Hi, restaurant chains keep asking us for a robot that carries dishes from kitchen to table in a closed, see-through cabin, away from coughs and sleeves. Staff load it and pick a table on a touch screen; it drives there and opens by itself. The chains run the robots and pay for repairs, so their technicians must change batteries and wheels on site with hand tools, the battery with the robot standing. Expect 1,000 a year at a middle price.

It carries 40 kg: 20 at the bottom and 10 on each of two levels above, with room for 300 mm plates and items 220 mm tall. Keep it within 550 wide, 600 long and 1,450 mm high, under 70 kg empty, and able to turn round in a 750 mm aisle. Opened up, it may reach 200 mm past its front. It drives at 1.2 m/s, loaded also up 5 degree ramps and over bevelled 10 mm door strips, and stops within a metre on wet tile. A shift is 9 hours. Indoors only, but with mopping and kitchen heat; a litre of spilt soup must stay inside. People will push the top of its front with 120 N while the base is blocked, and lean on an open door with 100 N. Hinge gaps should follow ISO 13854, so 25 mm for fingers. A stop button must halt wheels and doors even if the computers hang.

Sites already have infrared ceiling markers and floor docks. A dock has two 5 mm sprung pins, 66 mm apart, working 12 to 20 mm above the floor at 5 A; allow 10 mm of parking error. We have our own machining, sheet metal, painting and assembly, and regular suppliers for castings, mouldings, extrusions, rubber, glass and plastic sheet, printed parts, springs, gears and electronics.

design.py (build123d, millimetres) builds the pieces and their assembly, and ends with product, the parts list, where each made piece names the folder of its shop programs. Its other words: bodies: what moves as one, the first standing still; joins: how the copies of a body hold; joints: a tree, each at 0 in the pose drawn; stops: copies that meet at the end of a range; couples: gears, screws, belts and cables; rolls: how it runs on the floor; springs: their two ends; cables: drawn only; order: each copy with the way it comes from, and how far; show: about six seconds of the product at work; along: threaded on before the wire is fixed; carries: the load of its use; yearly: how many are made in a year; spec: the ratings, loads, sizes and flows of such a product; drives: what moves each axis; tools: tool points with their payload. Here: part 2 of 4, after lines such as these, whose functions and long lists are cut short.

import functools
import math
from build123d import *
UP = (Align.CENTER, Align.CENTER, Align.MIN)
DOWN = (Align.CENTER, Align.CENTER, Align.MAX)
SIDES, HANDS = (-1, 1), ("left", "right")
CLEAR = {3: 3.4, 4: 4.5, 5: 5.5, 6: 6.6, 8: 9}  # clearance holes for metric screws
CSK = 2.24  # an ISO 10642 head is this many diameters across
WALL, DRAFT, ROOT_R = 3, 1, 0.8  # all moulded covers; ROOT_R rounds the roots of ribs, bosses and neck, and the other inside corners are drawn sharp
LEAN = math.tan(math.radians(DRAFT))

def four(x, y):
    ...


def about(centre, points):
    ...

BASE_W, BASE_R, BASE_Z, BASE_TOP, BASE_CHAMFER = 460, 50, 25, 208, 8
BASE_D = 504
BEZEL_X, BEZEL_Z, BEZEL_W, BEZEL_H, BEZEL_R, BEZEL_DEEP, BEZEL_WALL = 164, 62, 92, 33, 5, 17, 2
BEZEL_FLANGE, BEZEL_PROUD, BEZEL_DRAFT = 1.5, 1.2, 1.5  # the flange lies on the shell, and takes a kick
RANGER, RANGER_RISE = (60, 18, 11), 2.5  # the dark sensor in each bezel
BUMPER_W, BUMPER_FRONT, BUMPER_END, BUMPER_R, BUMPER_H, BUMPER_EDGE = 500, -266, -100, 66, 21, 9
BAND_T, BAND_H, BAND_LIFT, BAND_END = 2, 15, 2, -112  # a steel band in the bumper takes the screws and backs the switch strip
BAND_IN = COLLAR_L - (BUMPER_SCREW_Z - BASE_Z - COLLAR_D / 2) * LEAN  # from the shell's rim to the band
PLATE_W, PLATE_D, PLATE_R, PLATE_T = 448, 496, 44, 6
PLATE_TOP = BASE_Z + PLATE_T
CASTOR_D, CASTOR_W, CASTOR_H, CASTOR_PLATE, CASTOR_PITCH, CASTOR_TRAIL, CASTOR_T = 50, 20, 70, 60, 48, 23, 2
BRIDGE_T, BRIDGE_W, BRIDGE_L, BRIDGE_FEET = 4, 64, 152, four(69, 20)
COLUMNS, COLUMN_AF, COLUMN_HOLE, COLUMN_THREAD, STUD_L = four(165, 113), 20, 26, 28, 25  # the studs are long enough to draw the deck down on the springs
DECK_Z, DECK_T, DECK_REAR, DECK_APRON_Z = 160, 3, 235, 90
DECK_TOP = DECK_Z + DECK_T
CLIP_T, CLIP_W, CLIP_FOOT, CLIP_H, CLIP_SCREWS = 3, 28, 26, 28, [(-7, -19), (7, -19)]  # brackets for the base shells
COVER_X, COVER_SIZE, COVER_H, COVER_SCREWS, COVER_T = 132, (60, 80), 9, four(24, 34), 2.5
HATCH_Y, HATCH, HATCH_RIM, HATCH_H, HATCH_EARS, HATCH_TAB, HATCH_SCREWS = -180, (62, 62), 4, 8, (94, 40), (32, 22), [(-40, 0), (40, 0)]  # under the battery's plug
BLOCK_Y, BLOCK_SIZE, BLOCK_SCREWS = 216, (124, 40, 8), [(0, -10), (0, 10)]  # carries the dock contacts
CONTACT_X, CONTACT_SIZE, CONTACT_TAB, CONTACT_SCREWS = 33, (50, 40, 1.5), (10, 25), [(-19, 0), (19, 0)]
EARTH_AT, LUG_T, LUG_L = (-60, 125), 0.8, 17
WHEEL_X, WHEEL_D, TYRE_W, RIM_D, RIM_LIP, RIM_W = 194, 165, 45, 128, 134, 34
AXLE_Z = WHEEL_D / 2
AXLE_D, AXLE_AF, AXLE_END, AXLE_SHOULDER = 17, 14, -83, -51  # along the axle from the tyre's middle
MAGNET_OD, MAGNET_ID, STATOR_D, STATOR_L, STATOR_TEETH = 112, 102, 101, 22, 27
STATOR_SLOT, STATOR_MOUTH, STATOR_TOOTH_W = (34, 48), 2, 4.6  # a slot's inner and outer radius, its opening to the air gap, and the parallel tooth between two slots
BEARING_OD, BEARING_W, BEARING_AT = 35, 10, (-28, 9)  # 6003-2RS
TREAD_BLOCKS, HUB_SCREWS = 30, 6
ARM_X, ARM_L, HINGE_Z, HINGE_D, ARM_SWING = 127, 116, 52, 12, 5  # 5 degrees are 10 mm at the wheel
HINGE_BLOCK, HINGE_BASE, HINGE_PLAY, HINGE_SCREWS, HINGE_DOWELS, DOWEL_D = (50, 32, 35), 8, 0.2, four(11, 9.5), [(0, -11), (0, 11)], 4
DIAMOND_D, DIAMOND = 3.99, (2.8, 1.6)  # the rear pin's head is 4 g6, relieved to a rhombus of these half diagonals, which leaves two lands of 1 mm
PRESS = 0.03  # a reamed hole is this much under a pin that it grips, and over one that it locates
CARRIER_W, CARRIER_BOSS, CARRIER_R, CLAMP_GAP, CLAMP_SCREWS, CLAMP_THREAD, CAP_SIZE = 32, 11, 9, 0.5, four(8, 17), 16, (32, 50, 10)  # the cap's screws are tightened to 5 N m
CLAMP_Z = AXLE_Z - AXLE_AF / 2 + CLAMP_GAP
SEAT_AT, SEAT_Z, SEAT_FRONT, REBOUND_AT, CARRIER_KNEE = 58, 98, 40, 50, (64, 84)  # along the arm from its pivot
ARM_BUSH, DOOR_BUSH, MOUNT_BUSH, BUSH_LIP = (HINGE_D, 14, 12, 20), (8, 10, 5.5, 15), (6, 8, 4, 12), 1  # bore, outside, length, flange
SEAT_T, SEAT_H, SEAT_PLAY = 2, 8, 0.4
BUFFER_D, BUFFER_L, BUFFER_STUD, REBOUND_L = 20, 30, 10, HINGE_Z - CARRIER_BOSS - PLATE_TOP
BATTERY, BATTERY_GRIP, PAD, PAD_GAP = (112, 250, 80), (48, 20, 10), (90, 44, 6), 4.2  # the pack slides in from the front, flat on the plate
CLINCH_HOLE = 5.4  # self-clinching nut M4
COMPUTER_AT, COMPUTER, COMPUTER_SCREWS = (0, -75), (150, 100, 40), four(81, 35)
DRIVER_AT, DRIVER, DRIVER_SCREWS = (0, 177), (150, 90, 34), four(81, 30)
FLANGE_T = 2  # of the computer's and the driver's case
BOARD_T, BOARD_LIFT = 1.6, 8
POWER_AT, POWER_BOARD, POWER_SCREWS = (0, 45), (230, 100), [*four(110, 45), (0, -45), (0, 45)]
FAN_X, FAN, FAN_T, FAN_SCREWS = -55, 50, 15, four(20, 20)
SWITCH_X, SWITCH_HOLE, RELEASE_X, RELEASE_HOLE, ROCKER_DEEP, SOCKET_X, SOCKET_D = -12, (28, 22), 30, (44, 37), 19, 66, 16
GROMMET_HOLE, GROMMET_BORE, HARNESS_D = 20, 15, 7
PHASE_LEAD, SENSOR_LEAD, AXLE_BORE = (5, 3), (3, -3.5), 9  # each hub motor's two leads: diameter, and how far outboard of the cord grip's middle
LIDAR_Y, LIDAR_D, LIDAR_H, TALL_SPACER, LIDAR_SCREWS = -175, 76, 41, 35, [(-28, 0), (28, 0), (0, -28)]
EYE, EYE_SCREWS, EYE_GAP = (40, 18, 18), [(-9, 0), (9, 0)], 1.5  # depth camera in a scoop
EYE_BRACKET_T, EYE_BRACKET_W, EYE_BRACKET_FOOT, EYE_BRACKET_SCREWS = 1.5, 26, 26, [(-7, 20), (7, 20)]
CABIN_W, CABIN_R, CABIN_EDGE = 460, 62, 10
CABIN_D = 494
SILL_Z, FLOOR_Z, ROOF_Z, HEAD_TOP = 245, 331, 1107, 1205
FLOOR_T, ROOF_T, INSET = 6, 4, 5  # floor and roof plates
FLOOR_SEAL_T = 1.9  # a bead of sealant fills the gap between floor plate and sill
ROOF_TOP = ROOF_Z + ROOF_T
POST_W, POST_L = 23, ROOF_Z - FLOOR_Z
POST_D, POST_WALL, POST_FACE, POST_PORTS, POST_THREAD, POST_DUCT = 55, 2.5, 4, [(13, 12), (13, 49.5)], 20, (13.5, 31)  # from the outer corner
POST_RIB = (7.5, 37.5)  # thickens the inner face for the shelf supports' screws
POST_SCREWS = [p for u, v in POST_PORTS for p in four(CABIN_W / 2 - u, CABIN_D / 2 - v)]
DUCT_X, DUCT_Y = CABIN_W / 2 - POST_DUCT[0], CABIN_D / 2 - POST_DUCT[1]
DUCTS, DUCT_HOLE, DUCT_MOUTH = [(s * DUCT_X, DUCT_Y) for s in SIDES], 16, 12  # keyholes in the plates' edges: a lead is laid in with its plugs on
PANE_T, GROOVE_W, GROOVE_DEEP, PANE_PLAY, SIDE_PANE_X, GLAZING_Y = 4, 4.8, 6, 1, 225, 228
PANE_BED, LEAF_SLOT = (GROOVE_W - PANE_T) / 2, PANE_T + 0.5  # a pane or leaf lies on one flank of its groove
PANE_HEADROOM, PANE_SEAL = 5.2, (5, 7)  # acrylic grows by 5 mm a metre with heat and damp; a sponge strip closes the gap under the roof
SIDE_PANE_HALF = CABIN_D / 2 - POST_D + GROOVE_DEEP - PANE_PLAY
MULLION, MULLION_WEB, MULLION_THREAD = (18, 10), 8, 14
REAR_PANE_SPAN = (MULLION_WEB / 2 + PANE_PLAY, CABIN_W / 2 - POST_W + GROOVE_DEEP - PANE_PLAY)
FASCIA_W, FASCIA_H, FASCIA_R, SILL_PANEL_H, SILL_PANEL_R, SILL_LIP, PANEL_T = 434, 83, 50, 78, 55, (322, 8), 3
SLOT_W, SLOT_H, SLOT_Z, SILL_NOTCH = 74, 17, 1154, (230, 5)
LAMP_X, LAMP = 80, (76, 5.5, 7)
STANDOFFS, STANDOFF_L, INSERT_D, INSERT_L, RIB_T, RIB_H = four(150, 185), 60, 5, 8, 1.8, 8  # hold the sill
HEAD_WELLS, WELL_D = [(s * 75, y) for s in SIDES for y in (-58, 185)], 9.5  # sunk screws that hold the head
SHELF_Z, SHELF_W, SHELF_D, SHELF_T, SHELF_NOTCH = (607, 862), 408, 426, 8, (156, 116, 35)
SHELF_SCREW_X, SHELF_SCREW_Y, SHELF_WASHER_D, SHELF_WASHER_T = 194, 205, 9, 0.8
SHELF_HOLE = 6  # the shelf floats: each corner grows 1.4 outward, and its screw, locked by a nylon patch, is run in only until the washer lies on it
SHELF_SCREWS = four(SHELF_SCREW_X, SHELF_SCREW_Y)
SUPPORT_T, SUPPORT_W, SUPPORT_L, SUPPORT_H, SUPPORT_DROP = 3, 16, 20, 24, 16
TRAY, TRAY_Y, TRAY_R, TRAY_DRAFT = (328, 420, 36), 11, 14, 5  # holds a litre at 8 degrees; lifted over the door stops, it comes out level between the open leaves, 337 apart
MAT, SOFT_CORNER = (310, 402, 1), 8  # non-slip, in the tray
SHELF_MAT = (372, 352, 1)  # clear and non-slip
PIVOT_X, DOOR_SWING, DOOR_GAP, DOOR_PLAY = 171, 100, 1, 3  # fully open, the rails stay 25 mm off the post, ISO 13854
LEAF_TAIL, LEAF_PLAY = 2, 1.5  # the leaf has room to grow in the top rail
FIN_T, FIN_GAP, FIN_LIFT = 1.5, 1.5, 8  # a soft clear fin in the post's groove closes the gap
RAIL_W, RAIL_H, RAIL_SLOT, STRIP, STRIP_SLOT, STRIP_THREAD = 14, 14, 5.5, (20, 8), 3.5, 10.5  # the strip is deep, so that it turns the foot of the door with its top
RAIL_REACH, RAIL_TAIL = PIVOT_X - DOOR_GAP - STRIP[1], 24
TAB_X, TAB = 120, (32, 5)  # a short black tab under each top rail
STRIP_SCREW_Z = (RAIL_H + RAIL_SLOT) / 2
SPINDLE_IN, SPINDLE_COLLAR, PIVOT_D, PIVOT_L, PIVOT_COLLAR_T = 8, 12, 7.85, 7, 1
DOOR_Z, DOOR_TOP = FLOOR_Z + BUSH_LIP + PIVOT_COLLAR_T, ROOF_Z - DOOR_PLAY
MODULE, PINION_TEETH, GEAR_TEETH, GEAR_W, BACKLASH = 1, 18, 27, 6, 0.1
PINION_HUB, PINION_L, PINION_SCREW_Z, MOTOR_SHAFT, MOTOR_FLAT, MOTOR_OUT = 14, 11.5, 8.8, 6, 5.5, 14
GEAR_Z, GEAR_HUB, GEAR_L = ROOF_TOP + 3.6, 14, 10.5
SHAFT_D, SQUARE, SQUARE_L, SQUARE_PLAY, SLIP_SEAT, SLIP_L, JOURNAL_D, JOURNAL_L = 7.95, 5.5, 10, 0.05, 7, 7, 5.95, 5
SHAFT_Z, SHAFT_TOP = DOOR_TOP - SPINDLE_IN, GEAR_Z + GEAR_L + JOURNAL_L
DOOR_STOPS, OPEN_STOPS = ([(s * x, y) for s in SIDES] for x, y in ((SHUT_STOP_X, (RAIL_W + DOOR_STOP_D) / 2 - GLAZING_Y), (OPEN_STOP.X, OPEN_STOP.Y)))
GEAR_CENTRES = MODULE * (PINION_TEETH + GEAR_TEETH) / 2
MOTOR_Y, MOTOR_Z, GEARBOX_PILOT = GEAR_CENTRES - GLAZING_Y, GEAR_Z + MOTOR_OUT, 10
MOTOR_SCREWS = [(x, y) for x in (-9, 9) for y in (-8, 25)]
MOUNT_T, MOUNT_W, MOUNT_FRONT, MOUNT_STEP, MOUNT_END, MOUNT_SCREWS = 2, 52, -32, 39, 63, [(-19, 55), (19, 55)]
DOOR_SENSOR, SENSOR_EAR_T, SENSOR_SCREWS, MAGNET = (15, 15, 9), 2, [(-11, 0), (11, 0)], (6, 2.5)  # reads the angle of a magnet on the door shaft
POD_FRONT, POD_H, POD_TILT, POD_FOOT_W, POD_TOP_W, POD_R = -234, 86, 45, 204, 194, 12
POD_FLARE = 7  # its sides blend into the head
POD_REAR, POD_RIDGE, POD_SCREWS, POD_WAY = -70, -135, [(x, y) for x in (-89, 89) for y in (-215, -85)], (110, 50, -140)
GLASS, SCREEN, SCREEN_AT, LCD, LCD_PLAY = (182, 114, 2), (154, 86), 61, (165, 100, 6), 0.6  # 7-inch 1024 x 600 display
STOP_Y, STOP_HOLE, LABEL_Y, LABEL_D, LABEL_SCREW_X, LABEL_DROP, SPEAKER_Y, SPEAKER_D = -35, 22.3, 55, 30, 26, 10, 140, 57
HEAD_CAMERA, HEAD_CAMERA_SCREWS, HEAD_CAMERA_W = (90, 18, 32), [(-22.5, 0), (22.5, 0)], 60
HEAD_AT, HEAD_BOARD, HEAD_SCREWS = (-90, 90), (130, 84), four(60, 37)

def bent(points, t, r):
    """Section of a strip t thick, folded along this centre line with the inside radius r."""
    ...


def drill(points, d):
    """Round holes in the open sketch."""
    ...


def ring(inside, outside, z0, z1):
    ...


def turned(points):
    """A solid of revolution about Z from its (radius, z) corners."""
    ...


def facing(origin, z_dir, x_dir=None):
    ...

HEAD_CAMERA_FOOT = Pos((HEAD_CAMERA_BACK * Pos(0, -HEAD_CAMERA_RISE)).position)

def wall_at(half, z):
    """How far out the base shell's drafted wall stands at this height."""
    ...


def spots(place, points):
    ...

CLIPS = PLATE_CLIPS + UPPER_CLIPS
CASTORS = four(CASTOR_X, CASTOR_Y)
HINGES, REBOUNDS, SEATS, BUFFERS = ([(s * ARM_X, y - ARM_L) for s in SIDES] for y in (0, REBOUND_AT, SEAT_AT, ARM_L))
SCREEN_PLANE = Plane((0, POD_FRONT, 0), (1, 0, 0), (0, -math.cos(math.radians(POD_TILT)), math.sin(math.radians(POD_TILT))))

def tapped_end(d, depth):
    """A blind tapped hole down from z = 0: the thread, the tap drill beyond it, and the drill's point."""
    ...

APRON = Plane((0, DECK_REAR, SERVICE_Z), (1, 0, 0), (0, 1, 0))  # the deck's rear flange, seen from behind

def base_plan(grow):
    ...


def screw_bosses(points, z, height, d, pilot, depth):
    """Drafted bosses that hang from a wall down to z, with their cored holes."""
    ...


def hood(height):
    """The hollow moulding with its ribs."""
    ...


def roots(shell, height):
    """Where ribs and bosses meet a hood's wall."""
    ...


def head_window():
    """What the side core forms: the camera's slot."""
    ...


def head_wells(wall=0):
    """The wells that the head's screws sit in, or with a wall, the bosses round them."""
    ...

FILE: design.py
def make_head_shell():
    height = HEAD_TOP - ROOF_Z
    with BuildPart() as head:
        add(hood(height))
        add(head_wells(2.4))
        add(screw_bosses([(s * LABEL_SCREW_X, LABEL_Y) for s in SIDES], height - WALL - LABEL_DROP, LABEL_DROP, 7, 2.8, LABEL_DROP - 0.2))
        fillet(roots(head, height), ROOT_R)
        add(head_wells(), mode=Mode.SUBTRACT)
        with Locations(*HEAD_WELLS):
            Hole(CLEAR[4] / 2)
        with BuildSketch(Plane.XY.offset(height)):
            with Locations((0, STOP_Y)):
                Circle(STOP_HOLE / 2)
            with Locations((0, LABEL_Y)):
                Circle(LABEL_D / 2 + 0.3)
            with Locations((0, POD_WAY[2])):
                RectangleRounded(*POD_WAY[:2], 10)
            with Locations(*POD_SCREWS):
                Circle(CLEAR[4] / 2)
            for k in range(-3, 4):  # speaker grille
                with Locations((0, SPEAKER_Y + 6 * k)):
                    SlotOverall(46 - 2 * k * k, 3)
        extrude(amount=-WALL, mode=Mode.SUBTRACT)
        add(head_window(), mode=Mode.SUBTRACT)
        with Locations(*[(s * LAMP_X, -CABIN_D / 2) for s in SIDES]):
            Box(LAMP[0] + 0.2, 4 * WALL, LAMP[2], align=UP, mode=Mode.SUBTRACT)
    return head.part


def end_panel(height, radius):
    with BuildSketch() as outline:
        Rectangle(FASCIA_W, height, align=(Align.CENTER, Align.MIN))
        fillet(outline.vertices().group_by(Axis.Y)[-1], radius)
    return outline.sketch


def make_front_fascia():
    with BuildPart() as fascia:
        with BuildSketch():
            add(end_panel(FASCIA_H, FASCIA_R))
            with Locations((0, SLOT_Z - ROOF_Z)):
                RectangleRounded(SLOT_W, SLOT_H, 4, mode=Mode.SUBTRACT)
            with Locations(*[(s * LAMP_X, 0) for s in SIDES]):
                Rectangle(LAMP[0] + 0.4, 2 * LAMP[2] + 0.4, mode=Mode.SUBTRACT)
        extrude(amount=PANEL_T)
    return fascia.part


def make_rear_fascia():
    with BuildPart() as fascia:
        with BuildSketch():
            add(end_panel(FASCIA_H, FASCIA_R))
        extrude(amount=PANEL_T)
    return fascia.part


def make_sill_panel():
    with BuildPart() as panel:
        with BuildSketch():
            add(end_panel(SILL_PANEL_H, SILL_PANEL_R))
            with Locations((0, SILL_PANEL_H)):
                RectangleRounded(SILL_LIP[0], 2 * SILL_LIP[1], 3)
            RectangleRounded(SILL_NOTCH[0], 2 * SILL_NOTCH[1], 4, mode=Mode.SUBTRACT)
        extrude(amount=PANEL_T)
    return panel.part


def cabin_outline(grow=0):
    return RectangleRounded(CABIN_W - 2 * (INSET - grow), CABIN_D - 2 * (INSET - grow), CABIN_EDGE - INSET + grow, mode=Mode.PRIVATE)


def cabin_plate():
    """What floor and roof share: post screws, door bushes and stops, and keyholes at the rear posts' ducts."""
    with BuildSketch() as outline:
        add(cabin_outline())
        drill(DUCTS, DUCT_HOLE)
        with Locations(*[(s * (CABIN_W / 2 - INSET), DUCT_Y) for s in SIDES]):
            Rectangle(DUCT_HOLE, DUCT_MOUTH, mode=Mode.SUBTRACT)
        drill(POST_SCREWS + OPEN_STOPS, CLEAR[6])
        drill([(s * PIVOT_X, -GLAZING_Y) for s in SIDES], DOOR_BUSH[1])
        drill([(0, GLAZING_Y)], CLEAR[4])
        drill(DOOR_STOPS, 4)
    return outline.sketch


def make_floor_plate():
    with BuildPart() as plate:
        with BuildSketch():
            add(cabin_plate())
        extrude(amount=FLOOR_T)
        for d, places in ((8, COLUMNS), (4, STANDOFFS)):
            with Locations(*[(x, y, FLOOR_T) for x, y in places]):
                CounterSinkHole(CLEAR[d] / 2, CSK * d / 2, counter_sink_angle=90)
    return plate.part


def make_roof_plate():
    with BuildPart() as plate:
        with BuildSketch():
            add(cabin_plate())
            drill([p for s in SIDES for p in about((s * PIVOT_X, MOTOR_Y), MOUNT_SCREWS)], 4)
            drill(about(HEAD_AT, HEAD_SCREWS) + spots(HEAD_CAMERA_FOOT, EYE_BRACKET_SCREWS), 3)
            drill(HEAD_WELLS, CLEAR[4])
        extrude(amount=ROOF_T)
    return plate.part


def post_section():
    """A hollow extrusion with its outer corner at the origin: two screw ports, two glazing grooves and a cable duct."""
    side_groove, end_groove = (CABIN_W / 2 - SIDE_PANE_X, POST_D), (POST_W, CABIN_D / 2 - GLAZING_Y)
    with BuildSketch() as hollow:
        with Locations((POST_WALL, POST_WALL)):
            Rectangle(POST_W - POST_WALL - POST_FACE, POST_PORTS[1][1] - 4.5 - POST_WALL, align=Align.MIN)
        fillet(hollow.vertices().sort_by_distance((0, 0))[0], CABIN_EDGE - POST_WALL)
        with Locations((POST_W - POST_RIB[0], POST_RIB[1])):
            Rectangle(POST_W, POST_D, align=Align.MIN, mode=Mode.SUBTRACT)
        with Locations(end_groove):
            Rectangle(2 * (GROOVE_DEEP + POST_WALL), GROOVE_W + 2 * POST_WALL, mode=Mode.SUBTRACT)
        with Locations(POST_PORTS[0]):
            Circle(5, mode=Mode.SUBTRACT)
            Rectangle(POST_WALL, POST_D, align=(Align.CENTER, Align.MAX), mode=Mode.SUBTRACT)
    with BuildSketch() as section:
        Rectangle(POST_W, POST_D, align=Align.MIN)
        fillet(section.vertices().sort_by_distance((0, 0))[0], CABIN_EDGE)
        fillet(section.vertices().filter_by(lambda v: v.X > POST_W - 1), 2)
        add(hollow.sketch, mode=Mode.SUBTRACT)
        with Locations(side_groove):
            Rectangle(GROOVE_W, 2 * GROOVE_DEEP, mode=Mode.SUBTRACT)
        with Locations(end_groove):
            Rectangle(2 * GROOVE_DEEP, GROOVE_W, mode=Mode.SUBTRACT)
        drill(POST_PORTS, 5)
    return section.sketch


SUPPORT_HOLES = [(POST_W, CABIN_D / 2 - SHELF_SCREW_Y, z - SHELF_T - SUPPORT_DROP - FLOOR_Z) for z in SHELF_Z]


def make_left_post():
    """Stands front left and, turned round, rear right."""
    with BuildPart() as post:
        with BuildSketch():
            add(post_section())
        extrude(amount=POST_L)
        with Locations(*[(u, v, z) for u, v in POST_PORTS for z in (0, POST_L)]):
            Cylinder(6 / 2, 2 * POST_THREAD, mode=Mode.SUBTRACT)
        with Locations(*[facing(p, (1, 0, 0)) for p in SUPPORT_HOLES]):
            Hole(5 / 2, POST_RIB[0] + 1)
    return post.part


def make_right_post():
    with BuildPart() as post:
        add(mirror(make_left_post(), Plane.YZ, mode=Mode.PRIVATE))
    return post.part


def mullion_section():
    with BuildSketch() as section:
        RectangleRounded(*MULLION, 1)
        with Locations(*[(s * MULLION[0] / 2, 0) for s in SIDES]):
            Rectangle(MULLION[0] - MULLION_WEB, GROOVE_W, mode=Mode.SUBTRACT)
        drill([(0, 0)], 3.3)
    return section.sketch


def make_rear_mullion():
    with BuildPart() as mullion:
        with BuildSketch():
            add(mullion_section())
        extrude(amount=POST_L)
        with Locations((0, 0, 0), (0, 0, POST_L)):
            Cylinder(4 / 2, 2 * MULLION_THREAD, mode=Mode.SUBTRACT)
    return mullion.part


def pane(x0, x1):
    with BuildPart() as part:
        with BuildSketch():
            with Locations((x0, 0)):
                Rectangle(x1 - x0, POST_L - PANE_HEADROOM, align=Align.MIN)
        extrude(amount=PANE_T)
    return part.part


def make_side_pane():
    return pane(-SIDE_PANE_HALF, SIDE_PANE_HALF)


def make_rear_pane():
    return pane(*REAR_PANE_SPAN)


def make_pane_seal(x0, x1):
    with BuildPart() as seal:
        with Locations(((x0 + x1) / 2, POST_L - PANE_HEADROOM, PANE_T / 2)):
            Box(x1 - x0, PANE_SEAL[1], PANE_SEAL[0], align=(Align.CENTER, Align.MIN, Align.CENTER))
    return seal.part


def make_shelf():
    mouth, floor, deep = SHELF_NOTCH
    with BuildPart() as shelf:
        with BuildSketch() as outline:
            Rectangle(SHELF_W, SHELF_D)
            for s in SIDES:  # finger notches
                y = s * SHELF_D / 2
                Polygon((s * mouth / 2, y), (-s * mouth / 2, y), (-s * floor / 2, y - s * deep), (s * floor / 2, y - s * deep), align=None, mode=Mode.SUBTRACT)
            fillet(outline.vertices(), 8)
            drill(SHELF_SCREWS, SHELF_HOLE)  # wide for M3: the acrylic grows more than the frame
        extrude(amount=SHELF_T)
    return shelf.part


def make_shelf_support():
    """Its back lies on x = 0 and its top on z = 0."""
    t = SUPPORT_T
    with BuildPart() as support:
        with BuildSketch(Plane.XZ):
            add(bent([(SUPPORT_L, -t / 2), (t / 2, -t / 2), (t / 2, -SUPPORT_H)], t, t))
        extrude(amount=SUPPORT_W / 2, both=True)
        with Locations((CABIN_W / 2 - POST_W - SHELF_SCREW_X, 0)):
            Hole(3 / 2)
        with Locations(facing((0, 0, -SUPPORT_DROP), (1, 0, 0))):
            Hole(CLEAR[5] / 2)
    return support.part


def tray_body(inset=0):
    """The tray upside down, its rim on z = 0; with an inset, the room inside it."""
    with BuildPart() as body:
        with BuildSketch():
            RectangleRounded(TRAY[0] - 2 * inset, TRAY[1] - 2 * inset, TRAY_R - inset)
        extrude(amount=TRAY[2] - inset, taper=TRAY_DRAFT)
        fillet(body.edges().group_by(Axis.Z)[-1], 1.5 * WALL - inset)
    return body.part


def make_floor_tray():
    with BuildPart() as tray:
        add(tray_body())
        add(tray_body(WALL), mode=Mode.SUBTRACT)
    return tray.part


def mat(size):
    with BuildPart() as part:
        with BuildSketch():
            RectangleRounded(*size[:2], SOFT_CORNER)
        extrude(amount=size[2])
    return part.part


def make_floor_mat():
    return mat(MAT)


def make_shelf_mat():
    return mat(SHELF_MAT)


# ======== Doors: the pivot is the origin, and the leaf reaches along +x
def channel(w, h, deep):
    """A U-section, open on y = 0, that takes the edge of a leaf."""
    with BuildSketch() as section:
        RectangleRounded(w, h, 0.8, align=(Align.CENTER, Align.MIN))
        Rectangle(LEAF_SLOT, 2 * deep, mode=Mode.SUBTRACT)
    return section.sketch


def rail():
    """Its end is tapped for the meeting strip."""
    with BuildPart() as part:
        with BuildSketch(Plane.YZ.offset(-RAIL_TAIL)):
            add(channel(RAIL_W, RAIL_H, RAIL_SLOT))
        extrude(amount=RAIL_TAIL + RAIL_REACH)
        with Locations(facing((RAIL_REACH, 0, STRIP_SCREW_Z), (1, 0, 0))):
            add(tapped_end(3, STRIP_THREAD), mode=Mode.SUBTRACT)
    return part.part


def make_door_rail():
    """The top rail: the shaft's square slides in it."""
    with BuildPart() as top:
        add(rail())
        Box(SQUARE + SQUARE_PLAY, SQUARE + SQUARE_PLAY, RAIL_H, align=UP, mode=Mode.SUBTRACT)
    return top.part


def make_foot_rail():
    with BuildPart() as foot:
        add(rail())
        with Locations((0, 0, RAIL_H)):
            CounterSinkHole((DOOR_BUSH[0] - PRESS) / 2, DOOR_BUSH[0] / 2 + 0.4, counter_sink_angle=90)
    return foot.part


STRIP_L = DOOR_TOP - DOOR_Z
LEAF_H, FIN_L = STRIP_L - 2 * (RAIL_H - RAIL_SLOT) - LEAF_PLAY, STRIP_L - 2 * RAIL_H - FIN_LIFT - 1
STRIP_HOLES = [facing((0, STRIP[1], z), (0, 1, 0)) for z in (RAIL_H - STRIP_SCREW_Z, STRIP_L - RAIL_H + STRIP_SCREW_Z)]


def make_door_leaf():
    with BuildPart() as leaf:
        with BuildSketch():
            with Locations((-LEAF_TAIL, 0)):
                RectangleRounded(LEAF_TAIL + RAIL_REACH + STRIP_SLOT - 0.5, LEAF_H, 1, align=Align.MIN)
        extrude(amount=PANE_T)
    return leaf.part


def make_rail_tab():
    with BuildPart() as tab:
        with BuildSketch() as outline:
            Rectangle(*TAB, align=(Align.CENTER, Align.MAX))
            fillet(outline.vertices().group_by(Axis.Y)[0], 4)
        extrude(amount=PANEL_T)
    return tab.part


def make_meeting_strip():
    with BuildPart() as strip:
        with BuildSketch():
            add(channel(*STRIP, STRIP_SLOT))
        extrude(amount=STRIP_L)
        with Locations(*STRIP_HOLES):
            CounterSinkHole(CLEAR[3] / 2, CSK * 3 / 2, counter_sink_angle=90)
    return strip.part


def seal_section():
    """A forked foot that fills the post's groove, and the fin."""
    with BuildSketch() as section:
        RectangleRounded(GROOVE_W, GROOVE_DEEP, 0.8, align=(Align.CENTER, Align.MIN))
        Rectangle(FIN_T, CABIN_W / 2 - POST_W + GROOVE_DEEP - PIVOT_X - LEAF_TAIL - FIN_GAP, align=(Align.CENTER, Align.MIN))
        Rectangle(GROOVE_W - 2 * FIN_T, 2 * (GROOVE_DEEP - FIN_T), mode=Mode.SUBTRACT)
    return section.sketch


def make_hinge_seal():
    with BuildPart() as seal:
        with BuildSketch():
            add(seal_section())
        extrude(amount=FIN_L)
    return seal.part


SHAFT_STEPS = [(d, z - SHAFT_Z) for d, z in ((SHAFT_D, ROOF_TOP + BUSH_LIP), (SPINDLE_COLLAR, GEAR_Z), (SHAFT_D, GEAR_Z + GEAR_L - SLIP_L), (SLIP_SEAT, GEAR_Z + GEAR_L), (JOURNAL_D, SHAFT_TOP))]  # diameter, up to
SHAFT_LEAD = 1.5


def make_door_shaft():
    """It hangs by its collar on the roof's bush, and its top runs in the motor mount."""
    with BuildPart() as shaft:
        for (_, z0), (d, z1) in zip([(0, 0), *SHAFT_STEPS], SHAFT_STEPS):
            with Locations((0, 0, z0)):
                Cylinder(d / 2, z1 - z0, align=UP)
        chamfer(shaft.edges().group_by(Axis.Z)[0], SHAFT_LEAD)
        chamfer(shaft.edges().group_by(Axis.Z)[-1], 0.4)
        with BuildSketch():
            Circle(SPINDLE_COLLAR / 2)
            Rectangle(SQUARE, SQUARE, mode=Mode.SUBTRACT)
        extrude(amount=SQUARE_L, mode=Mode.SUBTRACT)
    return shaft.part


def make_door_pivot():
    """Pressed into the foot rail up to its collar; the journal's play lets the door be stood in the floor at a slant, and swung under the roof."""
    r, head, collar = PIVOT_D / 2, DOOR_BUSH[0] / 2, PIVOT_L + PIVOT_COLLAR_T
    return turned([(0, 0), (r - 0.8, 0), (r, 0.8), (r, PIVOT_L), (SPINDLE_COLLAR / 2, PIVOT_L), (SPINDLE_COLLAR / 2, collar), (head, collar), (head, collar + SPINDLE_IN - 0.5), (head - 0.5, collar + SPINDLE_IN), (0, collar + SPINDLE_IN)])


def gear_outline(teeth):
    """Involute teeth of 20 degrees, the first on +x."""
    pitch, angle = MODULE * teeth / 2, math.radians(20)
    base, tip, root = pitch * math.cos(angle), pitch + MODULE, pitch - 1.25 * MODULE
    involute = lambda a: math.tan(a) - a
    half = lambda r: (math.pi * MODULE / 2 - BACKLASH) / (2 * pitch) + involute(angle) - involute(math.acos(min(base / r, 1)))
    at = lambda r, a: (r * math.cos(a), r * math.sin(a))
    radii = [base + (tip - base) * k / 4 for k in range(5)]
    with BuildSketch() as outline:
        with BuildLine():
            for k in range(teeth):
                a, step = 2 * math.pi * k / teeth, 2 * math.pi / teeth
                for s in SIDES:
                    Line(at(root, a + s * half(base)), at(base, a + s * half(base)))
                    Spline(*[at(r, a + s * half(r)) for r in radii])
                ThreePointArc(at(tip, a - half(tip)), at(tip, a), at(tip, a + half(tip)))
                ThreePointArc(at(root, a + half(base)), at(root, a + step / 2), at(root, a + step - half(base)))
        make_face()
    return outline.sketch


def make_door_gear():
    """It drives its shaft through a tolerance ring, which slips at 2 N m: above the motor's 1.5, and at 12 N on the door's edge, so that a hand can't break the worm gear."""
    with BuildPart() as gear:
        with BuildSketch():
            add(gear_outline(GEAR_TEETH))
        extrude(amount=GEAR_W)
        Cylinder(GEAR_HUB / 2, GEAR_L, align=UP)
        Hole(DOOR_BUSH[0] / 2)
        chamfer(gear.faces().sort_by(Axis.Z)[0].inner_wires()[0].edges(), 0.4)
    return gear.part


PINION_SCREW = Rot(0, 0, 180 / PINION_TEETH) * facing((0, 0, PINION_SCREW_Z), (1, 0, 0))


def make_pinion():
    with BuildPart() as pinion:
        with BuildSketch():
            add(gear_outline(PINION_TEETH))
        extrude(amount=GEAR_W)
        Cylinder(PINION_HUB / 2, PINION_L, align=UP)
        Hole((MOTOR_SHAFT + 0.03) / 2)
        with Locations(PINION_SCREW):
            Cylinder(3 / 2, PINION_HUB, align=UP, mode=Mode.SUBTRACT)
    return pinion.part


def make_motor_mount():
    """The seats of the gearbox's pilot and of the door shaft's top bush are reamed in one jig, and so fix the gears' centres."""
    t, top = MOUNT_T, MOTOR_Z - ROOF_TOP - MOUNT_T / 2
    with BuildPart() as mount:
        with BuildSketch(Plane.YZ):
            add(bent([(MOUNT_FRONT, top), (MOUNT_STEP, top), (MOUNT_STEP, t / 2), (MOUNT_END, t / 2)], t, t))
        extrude(amount=MOUNT_W / 2, both=True)
        Hole((GEARBOX_PILOT + PRESS) / 2)
        with Locations((0, -GEAR_CENTRES)):
            Hole(MOUNT_BUSH[1] / 2)
            with Locations(*SENSOR_SCREWS):
                Hole(3 / 2)
        with Locations(*MOTOR_SCREWS):
            Hole(CLEAR[3] / 2)
        with Locations(*MOUNT_SCREWS):
            Hole(CLEAR[4] / 2)
    return mount.part


# ======== Screen pod and boards
@functools.cache
def pod_body(inset=0):
    tilt, back = math.radians(POD_TILT), math.atan2(POD_REAR - POD_RIDGE, POD_H)
    front, rear, high = POD_FRONT + inset / math.cos(tilt), POD_REAR - inset / math.cos(back), POD_H - inset
    with BuildPart() as body:
        with BuildSketch(Plane.XZ) as outline:
            Polygon((inset - POD_FOOT_W / 2, 0), (POD_FOOT_W / 2 - inset, 0), (POD_TOP_W / 2 - inset, high), (inset - POD_TOP_W / 2, high), align=None)
            fillet(outline.vertices().group_by(Axis.Y)[-1], POD_R - inset)
        extrude(amount=-POD_FRONT + 10)
        with BuildSketch(Plane.YZ):
            Polygon((front, 0), (rear, 0), (rear - (high + 1) * math.tan(back), high + 1), (front + (high + 1) * math.tan(tilt), high + 1), align=None)
        extrude(amount=POD_FOOT_W, both=True, mode=Mode.INTERSECT)
        slopes = body.faces().filter_by(lambda f: abs(f.normal_at().Y) > 0.5)
        fillet([e for f in slopes for e in f.edges() if e.center().Z > 1], 1.5 if inset else 3)
        if not inset:
            x, lip = POD_FOOT_W / 2, 1
            with BuildPart():
                with BuildSketch(Plane.XZ):
                    Rectangle(2 * (x + POD_FLARE - lip), POD_FLARE + lip, align=(Align.CENTER, Align.MIN))
                    drill([(s * (x + POD_FLARE - lip / 2), POD_FLARE + lip) for s in SIDES], 2 * POD_FLARE)
                extrude(amount=-POD_FRONT)
                with BuildSketch(Plane.YZ):
                    Polygon((front + 4, 0), (rear - 4, 0), (rear - 4 - high * math.tan(back), high), (front + 4 + high * math.tan(tilt), high), align=None)
                extrude(amount=POD_FOOT_W, both=True, mode=Mode.INTERSECT)
    return body.part


def make_screen_pod():
    low, high = (SCREEN_AT + s * (LCD[1] / 2 + LCD_PLAY) for s in SIDES)
    y0, y1 = (SCREEN_PLANE.from_local_coords((0, at, 0)).Y for at in (low, high + 2 * WALL))
    with BuildPart() as pod:
        add(pod_body())
        add(pod_body(WALL), mode=Mode.SUBTRACT)
        with BuildPart(mode=Mode.SUBTRACT):  # window for the display; its top edge stands square to the face
            with BuildSketch():
                with Locations((0, (y0 + y1) / 2)):
                    Rectangle(LCD[0] + 2 * (LCD_PLAY + POD_H * LEAN), y1 - y0)
            extrude(amount=POD_H, taper=DRAFT)
            split(bisect_by=Plane(SCREEN_PLANE.from_local_coords((0, high, 0)), z_dir=-SCREEN_PLANE.y_dir))
        add(screw_bosses(POD_SCREWS, 0, POD_H / 2, 7, 2.8, 18) & pod_body(WALL / 2))
    return pod.part


def board(size, screws):
    with BuildPart() as part:
        with BuildSketch():
            RectangleRounded(*size, 3)
            drill(screws, 3.2)
        extrude(amount=BOARD_T)
    return part.part


def make_power_board():
    return board(POWER_BOARD, POWER_SCREWS)


def make_head_board():
    return board(HEAD_BOARD, HEAD_SCREWS)


# ======== Bought: 6.5-inch servo hub motor, its axle along z and +z outboard
def make_motor_axle():
    r = AXLE_D / 2
    with BuildPart() as axle:
        add(turned([(AXLE_BORE / 2, AXLE_END), (r - 0.5, AXLE_END), (r, AXLE_END + 0.5), (r, 19), (0, 19), (0, -10), (AXLE_BORE / 2, -10)]))
        with Locations(*[(s * (AXLE_AF / 2 + 5), 0, AXLE_SHOULDER) for s in SIDES]):
            Box(10, 2 * AXLE_D, 50, align=DOWN, mode=Mode.SUBTRACT)
    return axle.part

@functools.cache
def make_motor_stator():
    a = math.pi / STATOR_TEETH
    flank = [*[(r, r * math.tan(a) - STATOR_TOOTH_W / 2 / math.cos(a)) for r in STATOR_SLOT], (STATOR_SLOT[1], STATOR_MOUTH / 2), (MAGNET_ID / 2, STATOR_MOUTH / 2)]
    with BuildPart() as stator:
        with BuildSketch():
            Circle(STATOR_D / 2)
            Circle(AXLE_D / 2, mode=Mode.SUBTRACT)
            with PolarLocations(0, STATOR_TEETH):
                Polygon(*[(x, -y) for x, y in flank], *flank[::-1], align=None, mode=Mode.SUBTRACT)
            with PolarLocations(20, 5):
                Circle(6, mode=Mode.SUBTRACT)
        extrude(amount=STATOR_L / 2, both=True)
        with Locations(Pos(), Rot(180, 0, 0)):
            add(ring(AXLE_D - 1, 56, 7, STATOR_L), mode=Mode.SUBTRACT)
    return stator.part


def make_motor_winding():
    with BuildPart() as winding:
        add(ring(70, 94, -15, 15))
        fillet(winding.edges().filter_by(GeomType.CIRCLE), 3)
        add(make_motor_stator(), mode=Mode.SUBTRACT)
    return winding.part


def make_motor_magnets():
    return ring(MAGNET_ID, MAGNET_OD, -12.5, 12.5)


def make_motor_hub():
    r, b, z, w = MAGNET_OD / 2, BEARING_OD / 2, BEARING_AT[1], RIM_W / 2
    return turned([(r, -w), (RIM_D / 2, -w), (RIM_D / 2, w), (RIM_LIP / 2, w), (RIM_LIP / 2, 21), (58, 22), (30, 25), (0, 25), (0, 20), (15, 20), (15, z + BEARING_W), (b, z + BEARING_W), (b, z), (21, z), (21, 18.5), (r, 18.5)])


def make_motor_cover():
    r, b, z, w = MAGNET_OD / 2, BEARING_OD / 2, BEARING_AT[0], RIM_W / 2
    with BuildPart() as cover:
        add(turned([(14, z - 2), (22, z - 2), (42, -22), (RIM_LIP / 2, -21), (RIM_LIP / 2, -w), (r, -w), (r, -15), (53, -15), (53, z + BEARING_W), (b, z + BEARING_W), (b, z), (14, z)]))
        with BuildSketch(Plane.XY.offset(-20)):  # sunk screw heads
            with PolarLocations(60, HUB_SCREWS):
                Circle(4)
        extrude(amount=-3, mode=Mode.SUBTRACT)
    return cover.part


def make_bearing_inner():
    return turned([(AXLE_D / 2, 0), (11.5, 0), (11.5, 3), (14.5, 3), (14.5, 7), (11.5, 7), (11.5, BEARING_W), (AXLE_D / 2, BEARING_W)])


def make_bearing_outer():
    return turned([(BEARING_OD / 2, 0), (BEARING_OD / 2, BEARING_W), (11.55, BEARING_W), (11.55, 7.05), (14.55, 7.05), (14.55, 2.95), (11.55, 2.95), (11.55, 0)])


def make_encoder_ring():
    return ring(44, 54, BEARING_AT[0] + BEARING_W, -16.5)


def make_encoder_board():
    return ring(AXLE_D, 60, -15.6, -14)


def make_tyre():
    r, w = WHEEL_D / 2, TYRE_W / 2
    with BuildPart() as tyre:
        with BuildSketch(Plane.XZ) as section:
            Polygon((RIM_LIP / 2, -w), (r, -w), (r, w), (RIM_LIP / 2, w), (RIM_LIP / 2, RIM_W / 2), (RIM_D / 2, RIM_W / 2), (RIM_D / 2, -RIM_W / 2), (RIM_LIP / 2, -RIM_W / 2), align=None)
            fillet(section.vertices().group_by(Axis.X)[-1], 8)
        revolve(axis=Axis.Z)
        with BuildSketch():  # cushioning holes
            with PolarLocations(70.8, TREAD_BLOCKS):
                Circle(2.2)
        extrude(amount=w, both=True, mode=Mode.SUBTRACT)
        for s in SIDES:  # staggered tread
            with BuildSketch(Plane.XY.offset(2 * s)):
                with PolarLocations(r, TREAD_BLOCKS, start_angle=s * 90 / TREAD_BLOCKS):
                    Rectangle(5, 3)
            extrude(amount=s * w, mode=Mode.SUBTRACT)
    return tyre.part


# ======== Bought: swivel castor, its plate's top on z = 0 and its wheel toward -x
CASTOR_AXLE = Location((-CASTOR_TRAIL, 0, CASTOR_D / 2 - CASTOR_H), (90, 0, 0))


def make_castor_plate():
    with BuildPart() as plate:
        with BuildSketch():
            RectangleRounded(CASTOR_PLATE, CASTOR_PLATE, 5)
            drill(four(CASTOR_PITCH / 2, CASTOR_PITCH / 2), 6.2)
        extrude(amount=-CASTOR_T)
        add(turned([(0, -2), (14.4, -2), (18.4, -5.6), (4, -5.6), (4, -12.2), (5.8, -12.2), (3.6, -14), (0, -14)]))  # upper race and king pin
    return plate.part


def make_castor_seal():
    return turned([(14.4, -CASTOR_T), (20.5, -CASTOR_T), (20.5, -5.6), (18.4, -5.6)])


def make_castor_fork():
    with BuildPart() as fork:
        with BuildSketch(Plane.YZ):
            add(bent([(-13.5, -CASTOR_H), (-13.5, -11), (13.5, -11), (13.5, -CASTOR_H)], CASTOR_T, 3))
        extrude(amount=CASTOR_D, both=True)
        with BuildSketch(Plane.XZ) as side:
            Polygon((20, -10), (-20, -10), (-32, -47), (-21, -57), (20, -14), align=None)
            fillet(side.vertices().filter_by(lambda v: v.Y < -40), 7)
        extrude(amount=CASTOR_D, both=True, mode=Mode.INTERSECT)
        add(turned([(0, -10), (20, -10), (18.4, -6), (0, -6)]))  # lower race
        Cylinder(4.1, 30, mode=Mode.SUBTRACT)
        with Locations(CASTOR_AXLE):
            Cylinder(3, 37)
            with Locations((0, 0, -16.4), (0, 0, 16.4)):
                Cylinder(5, 3.8)
    return fork.part


def make_castor_wheel():
    with BuildPart() as wheel:
        with Locations(CASTOR_AXLE):
            Cylinder(CASTOR_D / 2, CASTOR_W)
            fillet(wheel.edges().filter_by(GeomType.CIRCLE), 3.2)
            Cylinder(7.4, 24.6)
            Cylinder(3.1, 30, mode=Mode.SUBTRACT)
    return wheel.part


# ======== Bought: worm gear motor, its face on z = 0, the shaft up and the motor toward -x
GEARBOX, GEARBOX_END, CAN_D, CAN_L = (46, 32, 25), 14.5, 24.4, 31
GEARBOX_HOLES = [(-y, x) for x, y in MOTOR_SCREWS]
CAN_BACK = GEARBOX_END - GEARBOX[0] - CAN_L


def make_door_gearbox():
    with BuildPart() as gearbox:
        with BuildSketch():
            with Locations((GEARBOX_END - GEARBOX[0] / 2, 0)):
                RectangleRounded(*GEARBOX[:2], 3)
        extrude(amount=-GEARBOX[2])
        Cylinder(GEARBOX_PILOT / 2, 0.8, align=UP)
        Hole(MOTOR_SHAFT / 2 + 0.05)
        with Locations(*GEARBOX_HOLES):
            Hole(3 / 2, 5)
    return gearbox.part


def make_door_motor():
    with BuildPart() as motor:
        with Locations(facing((CAN_BACK, 0, -GEARBOX[2] / 2), (1, 0, 0))):
            Cylinder(CAN_D / 2, CAN_L, align=UP)
            Cylinder(4.9, 2.4, align=DOWN)
    return motor.part


def make_door_motor_tags():
    with BuildPart() as tags:
        with Locations(*[(CAN_BACK - 4, 0.33 * CAN_D * s, -GEARBOX[2] / 2) for s in SIDES]):
            Box(8, 0.5, 2.8)
            Cylinder(0.6, 3, rotation=(90, 0, 0), mode=Mode.SUBTRACT)
    return tags.part


def make_door_motor_shaft():
    with BuildPart() as shaft:
        with Locations((0, 0, MOTOR_OUT)):
            Cylinder(MOTOR_SHAFT / 2, MOTOR_OUT + GEARBOX[2], align=DOWN)
        chamfer(shaft.edges().filter_by(GeomType.CIRCLE), 0.4)
        with Locations((MOTOR_FLAT, 0, MOTOR_OUT)):
            Box(MOTOR_SHAFT, MOTOR_SHAFT, 11, align=DOWN, mode=Mode.SUBTRACT)
    return shaft.part


# ======== Bought: electrics
def case(size, radius, tapped=(), depth=6):
    """A boxed unit on z = 0, with M3 holes in its underside."""
    with BuildPart() as unit:
        with BuildSketch():
            RectangleRounded(*size[:2], radius)
        extrude(amount=size[2])
        if tapped:
            with Locations(*tapped):
                Cylinder(3 / 2, depth, align=UP, mode=Mode.SUBTRACT)
    return unit.part


def socket(size=(14, 9)):
    """A keyed socket that stands 3 off its face."""
    with BuildPart() as part:
        Box(*size, 3, align=UP)
        with Locations((0, size[1] / 2)):
            Box(3, 2, 3, align=UP)
    return part.part


def finned_case(size, screws, sockets):
    with BuildPart() as unit:
        add(case(size, 3))
        with Locations((0, 0, size[2])):
            with GridLocations(8, 0, 9, 1):
                Box(4, size[1], 4, align=DOWN, mode=Mode.SUBTRACT)
        with BuildSketch():
            RectangleRounded(size[0] + 24, size[1] - 10, 3)
            drill(screws, CLEAR[3])
        extrude(amount=FLANGE_T)
        with Locations(*[facing(at, way, (0, 1, 0) if way[0] else (1, 0, 0)) for at, way in sockets.values()]):
            add(socket())
    return unit.part


COMPUTER_PORTS = {"lidar": ((0, -50, 14), (0, -1, 0)), "left eye": ((-58, -50, 24), (0, -1, 0)), "right eye": ((58, -50, 24), (0, -1, 0)),
                  "power": ((-58, 0, 40), (0, 0, 1)), "bus": ((62, 0, 40), (0, 0, 1)), "display": ((50, 38, 40), (0, 0, 1))}
DRIVER_PORTS = {"left": ((-75, 0, 25), (-1, 0, 0)), "right": ((75, 0, 25), (1, 0, 0)), "power": ((50, -25, 34), (0, 0, 1)), "bus": ((50, 15, 34), (0, 0, 1)),
                "stop": ((62, -5, 34), (0, 0, 1)), "left phases": ((-75, -25, 25), (-1, 0, 0)), "right phases": ((75, -25, 25), (1, 0, 0))}
BATTERY_PORT = (-40, -BATTERY[1] / 2, 35)


def make_computer():
    return finned_case(COMPUTER, COMPUTER_SCREWS, COMPUTER_PORTS)


def make_wheel_driver():
    return finned_case(DRIVER, DRIVER_SCREWS, DRIVER_PORTS)


def make_battery():
    with BuildPart() as battery:
        add(case(BATTERY, 6))
        fillet(battery.edges().group_by(Axis.Z)[-1], 3)
        with Locations(facing(BATTERY_PORT, (0, -1, 0), (1, 0, 0))):
            add(socket((16, 9)))
        with BuildSketch(Plane.XY.offset(BATTERY_PORT[2])):  # handle
            with Locations((0, -BATTERY[1] / 2)):
                RectangleRounded(BATTERY_GRIP[0], 2 * BATTERY_GRIP[1], 6)
                RectangleRounded(BATTERY_GRIP[0] - 8, 2 * BATTERY_GRIP[1] - 8, 2, mode=Mode.SUBTRACT)
        extrude(amount=BATTERY_GRIP[2] / 2, both=True)
    return battery.part


def make_lidar():
    r = LIDAR_D / 2
    with BuildPart() as lidar:
        add(turned([(0, 0), (r, 0), (r, 19), (r - 3, 19), (r - 3, 20), (r - 1.5, 20), (r - 2.5, LIDAR_H - 3), (r - 5.5, LIDAR_H), (0, LIDAR_H)]))
        with Locations(*LIDAR_SCREWS):
            Cylinder(3 / 2, 9, align=UP, mode=Mode.SUBTRACT)
        with Locations(*[facing((11 * s, 5 - r, 30), (0, -1, 0)) for s in SIDES]):
            Cylinder(5, 6, align=UP, mode=Mode.SUBTRACT)  # laser and receiver
    return lidar.part


def make_depth_camera():
    with BuildPart() as camera:
        add(case(EYE, 3, EYE_SCREWS))
        with Locations((-11, 0, EYE[2]), (11, 0, EYE[2])):
            Hole(3.5, 0.6)
    return camera.part


def make_head_camera():
    with BuildPart() as camera:
        add(case(HEAD_CAMERA, 3, HEAD_CAMERA_SCREWS, 8))
        with Locations(*[(x, 0, HEAD_CAMERA[2]) for x in (-25, 0, 25)]):
            Hole(4, 0.6)
    return camera.part


def make_label_camera():
    """Its ears lie on z = 0; it looks up."""
    with BuildPart() as camera:
        with BuildSketch():
            RectangleRounded(2 * LABEL_SCREW_X + 10, 38, 4)
            drill([(s * LABEL_SCREW_X, 0) for s in SIDES], CLEAR[4])
        extrude(amount=-2)
        Box(36, 36, 12, align=DOWN)
        Cylinder(LABEL_D / 2, LABEL_DROP + WALL, align=UP)
    return camera.part


def make_range_sensor():
    return case(RANGER, 1.5)


def make_door_lamp():
    return case(LAMP, 0.5)


def make_antenna():
    return case((80, 15, 0.5), 1)


def make_bumper_switch():
    with BuildPart() as strip:
        with BuildSketch(Plane.XY.offset(4)):
            add(base_plan(BAND_IN + BAND_T + 5))
            add(base_plan(BAND_IN + BAND_T), mode=Mode.SUBTRACT)
            with Locations((0, BUMPER_END - 30)):
                Rectangle(2 * BASE_W, BASE_D, align=(Align.CENTER, Align.MAX), mode=Mode.INTERSECT)
        extrude(amount=11)
    return strip.part


def make_display():
    """The cover glass's back lies on z = 0, with panel and computer behind it."""
    with BuildPart() as display:
        add(case(GLASS, 9))
        with Locations((0, 0, GLASS[2])):
            Box(*SCREEN, 0.4, align=DOWN, mode=Mode.SUBTRACT)
        Box(*LCD, align=DOWN)
        with Locations((0, 8)):
            Box(120, 50, 24, align=DOWN)
    return display.part


def make_display_panel():
    with BuildPart() as panel:
        with Locations((0, 0, GLASS[2])):
            Box(*SCREEN, 0.4, align=DOWN)
    return panel.part


def make_speaker():
    r = SPEAKER_D / 2
    return turned([(r, 0), (r - 3.5, 0), (8, -6), (0, -4), (0, -17), (14.5, -17), (14.5, -9), (22.5, -9), (r, -2)])


def make_fan():
    with BuildPart() as fan:
        with BuildSketch():
            RectangleRounded(FAN, FAN, 4)
            drill(FAN_SCREWS, 4.3)
            drill([(0, 0)], FAN - 2.8)
        extrude(amount=FAN_T)
        Cylinder(12.5, FAN_T - 1, align=UP)
        with PolarLocations(17.5, 3):
            Box(14, 3, 2.2, align=UP)
        with Locations((0, 0, 8.5)):
            with PolarLocations(17, 7):
                Box(11, 10, 0.8, rotation=(35, 0, 0))
    return fan.part


def rocker_switch(hole, poles):
    w, h = hole
    with BuildPart() as switch:
        add(case((w + 3, h + 3, 2.5), 1))
        with BuildSketch(Plane.XZ):  # rocker
            Polygon((2 - w / 2, 2), (w / 2 - 2, 2), (w / 2 - 2, 3.5), (0, 4), (2 - w / 2, 7), align=None)
        extrude(amount=h / 2 - 2, both=True)
        Box(w - 0.2, h - 0.2, ROCKER_DEEP, align=DOWN)
        with BuildSketch(Plane.XZ):  # spring barbs
            Polygon((-w / 2 - 0.5, -DECK_T), (-w / 2 + 1, -9), (w / 2 - 1, -9), (w / 2 + 0.5, -DECK_T), align=None)
        extrude(amount=3, both=True)
        with Locations((0, 0, -ROCKER_DEEP)):
            with GridLocations(12, 9, 2, poles):
                Box(0.8, 6.3, 9, align=DOWN)
    return switch.part


def make_main_switch():
    return rocker_switch(SWITCH_HOLE, 1)


def make_release_switch():
    return rocker_switch(RELEASE_HOLE, 4)


def make_charge_socket():
    return turned([(0, -2), (6.2, -2), (6.2, 7), (SOCKET_D / 2, 7), (SOCKET_D / 2, 2), (9.5, 2), (9.5, 0), (SOCKET_D / 2, 0), (SOCKET_D / 2, -9), (5, -9), (5, -13), (0, -13)])


def nut(d, flats, height):
    with BuildPart() as part:
        with BuildSketch():
            RegularPolygon(flats / 2, 6, major_radius=False)
            Circle(d / 2, mode=Mode.SUBTRACT)
        extrude(amount=height)
    return part.part


def make_door_sensor():
    with BuildPart() as sensor:
        add(case(DOOR_SENSOR, 2))
        with BuildSketch():
            RectangleRounded(2 * DOOR_SENSOR[0], DOOR_SENSOR[1], 2)
            drill(SENSOR_SCREWS, CLEAR[3])
        extrude(amount=SENSOR_EAR_T)
        Cylinder(5, 5.5, align=UP, mode=Mode.SUBTRACT)  # room for the magnet
    return sensor.part


STOP_RISE, STOP_DEEP = 39, 47


def make_stop_body():
    return turned([(0, -13), (11, -13), (11, 0), (14.75, 0), (14.75, 10), (13.75, 11), (9.15, 11), (9.15, 5), (0, 5)])


def make_stop_head():
    with BuildPart() as head:
        with Locations((0, 0, STOP_RISE)):
            Cylinder(15, 19, align=DOWN)
            fillet(head.edges().group_by(Axis.Z)[-1], 9.5)
            Cylinder(9.05, STOP_RISE - 10, align=DOWN)
    return head.part


def make_stop_nut():
    with BuildPart() as part:
        add(ring(22, 29, -8, -2))
        with PolarLocations(14.5, 12):
            Cylinder(1.45, 20, mode=Mode.SUBTRACT)
    return part.part


def make_stop_contacts():
    with BuildPart() as contacts:
        with Locations((0, 0, -13)):
            Box(29.5, 29.5, 6, align=DOWN)
            with GridLocations(10, 0, 2, 1):
                Box(9.7, 38, STOP_DEEP - 13, align=DOWN)
    return contacts.part


# ======== Bought: fasteners and small parts
CAP_HEADS = {3: (5.5, 3, 2.5), 4: (7, 4, 3), 5: (8.5, 5, 4), 6: (10, 6, 5), 8: (13, 8, 6)}  # ISO 4762: head, its height, key
BUTTON_HEADS = {3: (5.7, 1.65, 2), 4: (7.6, 2.2, 2.5), 5: (9.5, 2.75, 3), 6: (10.5, 3.3, 4)}  # ISO 7380
SUNK_KEYS = {3: 2, 4: 2.5, 8: 5}  # ISO 10642


@functools.cache
def make_screw(standard, d, length):
    r, tip = d / 2, [(0, -length), (0.4 * d, -length), (d / 2, 0.1 * d - length)]
    if standard == "ISO4762":
        head, top, key = CAP_HEADS[d]
        outline = [(r, 0), (head / 2, 0), (head / 2, 0.9 * top), (head / 2 - 0.1 * top, top)]
    elif standard == "ISO7380":
        head, top, key = BUTTON_HEADS[d]
        outline = [(r, 0), (head / 2, 0), (head / 2, 0.15 * top), (0.4 * head, 0.65 * top), (0.26 * head, top)]
    elif standard == "ISO10642":
        top, key, outline = 0, SUNK_KEYS[d], [(r, r - CSK * r), (CSK * r, 0)]
    elif standard == "ISO4026":
        top, key, outline = 0, d / 2, [(r, 0)]
    else:  # pan head for plastics
        top, key, outline = 2.9, 2.2, [(r, 0), (3.3, 0), (3.3, 1.7), (2.3, 2.9)]
    with BuildPart() as screw:
        add(turned([*tip, *outline, (0, top)]))
        with BuildSketch(Plane.XY.offset(top)):
            RegularPolygon(key / 2, 6, major_radius=False)
        extrude(amount=-0.4 * d, mode=Mode.SUBTRACT)
    return screw.part


def make_bush(bore, outside, length, flange, play=0.06, tight=0.04):
    inner, outer = (bore + play) / 2, (outside + tight) / 2
    return turned([(inner, BUSH_LIP), (inner, BUSH_LIP - length), (outer - 0.4, BUSH_LIP - length), (outer, BUSH_LIP - length + 0.8), (outer, 0), (flange / 2, 0), (flange / 2, BUSH_LIP)])


def make_dowel(d, length):
    return turned([(0, 0), (0.4 * d, 0), (d / 2, 0.1 * d), (d / 2, length - 0.1 * d), (0.4 * d, length), (0, length)])


def make_diamond_pin():
    """Its head locates along X, and leaves the pitch of the holes free."""
    x, y = DIAMOND
    with BuildPart() as pin:
        add(make_dowel(DOWEL_D, PLATE_T + HINGE_BASE))
        with BuildSketch():
            Circle(DOWEL_D)
            Polygon((x, 0), (0, y), (-x, 0), (0, -y), mode=Mode.SUBTRACT)
        extrude(amount=PLATE_T, mode=Mode.SUBTRACT)
        add(ring(DIAMOND_D, 2 * DOWEL_D, 0, PLATE_T), mode=Mode.SUBTRACT)
    return pin.part


def make_standoff():
    with BuildPart() as standoff:
        add(nut(4, 7, STANDOFF_L))
        with Locations((0, 0, 14)):
            Cylinder(4 / 2, STANDOFF_L - 14 + INSERT_L, align=UP)
    return standoff.part


def make_buffer(length, stud):
    return turned([(0, stud), (3, stud), (3, 0), (BUFFER_D / 2, 0), (BUFFER_D / 2, 2 - length), (BUFFER_D / 2 - 2, -length), (0, -length)])


def make_grommet(way=GROMMET_BORE):
    bore, hole = way / 2, GROMMET_HOLE / 2
    return turned([(bore, 2), (hole + 2.5, 2), (hole + 2.5, 0), (hole, 0), (hole, -DECK_T), (hole + 0.7, -DECK_T), (hole - 0.5, -DECK_T - 3), (bore, -DECK_T - 3)])


def make_cord_grip():
    with BuildPart() as grip:
        add(make_grommet(0))
        for d, x in (PHASE_LEAD, SENSOR_LEAD):
            with Locations((x, 0)):
                Hole(d / 2)
    return grip.part


def make_duct_grip(t):
    """A split rubber grip for a plate t thick; it takes the weight of the lead in a post off the plug."""
    bore, hole = HARNESS_D / 2, DUCT_HOLE / 2 + 0.2
    return turned([(bore, 3), (hole + 1.3, 3), (hole + 1.3, 0), (hole, 0), (hole, 0.5 - t), (hole - 0.5, -t), (bore, -t)])


def make_floor_seal():
    with BuildPart() as seal:
        with BuildSketch():
            add(cabin_outline(FLOOR_SEAL_T))
            add(cabin_outline(), mode=Mode.SUBTRACT)
        extrude(amount=FLOOR_T)
    return seal.part


def make_ring_terminal():
    with BuildPart() as terminal:
        with BuildSketch():
            Circle(4)
            Rectangle(3.4, 9, align=(Align.CENTER, Align.MIN))
            drill([(0, 0)], 4.3)
        extrude(amount=LUG_T)
        with Locations(facing((0, LUG_L, 2.2), (0, -1, 0))):
            Cylinder(2.2, 10, align=UP)
    return terminal.part


def make_clinch_nut():
    return turned([(2, -0.9), (CLINCH_HOLE / 2, -0.9), (CLINCH_HOLE / 2, 0), (3.95, 0), (3.95, 2), (2, 2)])


def make_slip_ring():
    return ring(SLIP_SEAT - 0.04, DOOR_BUSH[0] + 0.04, 0, SLIP_L)


# ======== Where things stand
FLIP = Rot(180, 0, 0)


def above(points, z):
    return [Pos(x, y, z) for x, y in points]


def below(points, z):
    return [Pos(x, y, z) * FLIP for x, y in points]


def on(places, points, z=0):
    return [place * Pos(x, y, z) for place in places for x, y in points]


WHEELS = [facing((s * WHEEL_X, 0, AXLE_Z), (s, 0, 0), (0, 0, 1)) for s in SIDES]
BEARINGS = [w * Pos(0, 0, z) for w in WHEELS for z in BEARING_AT]
CARRIERS = above(HINGES, HINGE_Z)
CAPS = above(BUFFERS, CLAMP_Z - CLAMP_GAP - CAP_SIZE[2])
SPRING_SEATS = above(SEATS, SEAT_Z) + below(SEATS, DECK_Z)
BOX = Pos(0, 0, PLATE_TOP)
SWIVELS = [Pos(x, y, CASTOR_H) * Rot(0, 0, 90) for x, y in CASTORS]
BRIDGES = above(CASTORS, PLATE_TOP)
COVERS = below([(s * COVER_X, 0) for s in SIDES], BASE_Z)
BLOCK_Z = BASE_Z - BLOCK_SIZE[2]
CONTACTS = above([(s * CONTACT_X, BLOCK_Y) for s in SIDES], BLOCK_Z - CONTACT_SIZE[2])
BEZELS = [facing((s * BEZEL_X, -wall_at(BASE_D / 2, BEZEL_Z), BEZEL_Z), (0, 1, -LEAN), (s, 0, 0)) * Pos(0, 0, -BEZEL_PROUD) for s in SIDES]
RANGERS = [b * Pos(0, -s * RANGER_RISE, BEZEL_DEEP - BEZEL_WALL) * FLIP for s, b in zip(SIDES, BEZELS)]
SERVICE = APRON.location
FAN_PLACE = SERVICE * Pos(FAN_X, 0, -DECK_T) * FLIP
SILL = Pos(0, 0, FLOOR_Z) * Rot(0, 180, 0)
END_FACE = Pos(0, -CABIN_D / 2) * Rot(90 - DRAFT, 0, 0)  # on a hood's end wall
TURNS = [Rot(0, 0, 0), Rot(0, 0, 180)]
SIDE_PANES = [t * Pos(SIDE_PANE_X + PANE_BED - PANE_T / 2, 0, FLOOR_Z) * Plane.YZ.location for t in TURNS]
REAR_PANES = [Pos(0, GLAZING_Y + PANE_BED, FLOOR_Z) * t * Rot(90, 0, 0) * Pos(0, 0, -PANE_T / 2) for t in TURNS]
DOORS = [Pos(s * PIVOT_X, -GLAZING_Y) * Rot(0, 0, 90 + 90 * s) for s in SIDES]
TOP_RAILS, BOTTOM_RAILS = [d * Pos(0, 0, DOOR_TOP - RAIL_H) for d in DOORS], [d * Pos(0, 0, DOOR_Z + RAIL_H) * FLIP for d in DOORS]
PIVOTS, MOTORS = [(s * PIVOT_X, -GLAZING_Y) for s in SIDES], [(s * PIVOT_X, MOTOR_Y) for s in SIDES]
GEARMOTORS = [facing((x, y, MOTOR_Z), (0, 0, -1), (0, -1, 0)) for x, y in MOTORS]
PINIONS = [p * Rot(0, 0, -90 - 180 / PINION_TEETH) for p in above(MOTORS, GEAR_Z)]
SUPPORTS = [Pos(x, y, z - SHELF_T) * Rot(0, 0, 180 * (x > 0)) for z in SHELF_Z for x, y in four(CABIN_W / 2 - POST_W, SHELF_SCREW_Y)]
DISPLAY = Pos(0, 0, HEAD_TOP) * SCREEN_PLANE.location * Pos(0, SCREEN_AT)
STOP = Pos(0, STOP_Y, HEAD_TOP)
LABEL_Z, CEILING = HEAD_TOP - WALL - LABEL_DROP, HEAD_TOP - WALL
ANTENNA_AT = (85, 40)
POWER_TOP, HEAD_BOARD_TOP = DECK_TOP + BOARD_LIFT + BOARD_T, ROOF_TOP + BOARD_LIFT + BOARD_T

# Each kind of screw: standard, diameter, length, and where its heads bear. Those that go into tapped metal carry a patch of thread locker.
SCREWS = {
    "Bridge screw": ("ISO4762", 5, 10, on(BRIDGES, BRIDGE_FEET, BRIDGE_T)),
    "Castor screw": ("ISO4762", 5, 14, [p * FLIP for p in on(SWIVELS, four(CASTOR_PITCH / 2, CASTOR_PITCH / 2), -CASTOR_T)]),
    "Bracket screw": ("ISO4762", 4, 8, on(CLIPS, CLIP_SCREWS, CLIP_T)),
    "Column screw": ("ISO4762", 8, 20, below(COLUMNS, BASE_Z)),
    "Pivot block screw": ("ISO4762", 5, 14, [p * FLIP for p in on(above(HINGES, BASE_Z), HINGE_SCREWS)]),
    "Seat screw": ("ISO4762", 4, 8, on(SPRING_SEATS, [(0, 0)], SEAT_T)),
    "Clamp screw": ("ISO4762", 6, 20, [p * FLIP for p in on(CAPS, CLAMP_SCREWS)]),
    "Cover screw": ("ISO7380", 4, 8, on(COVERS, COVER_SCREWS, COVER_T)),
    "Hatch screw": ("ISO4762", 4, 8, below(about((0, HATCH_Y), HATCH_SCREWS), BASE_Z - COVER_T)),
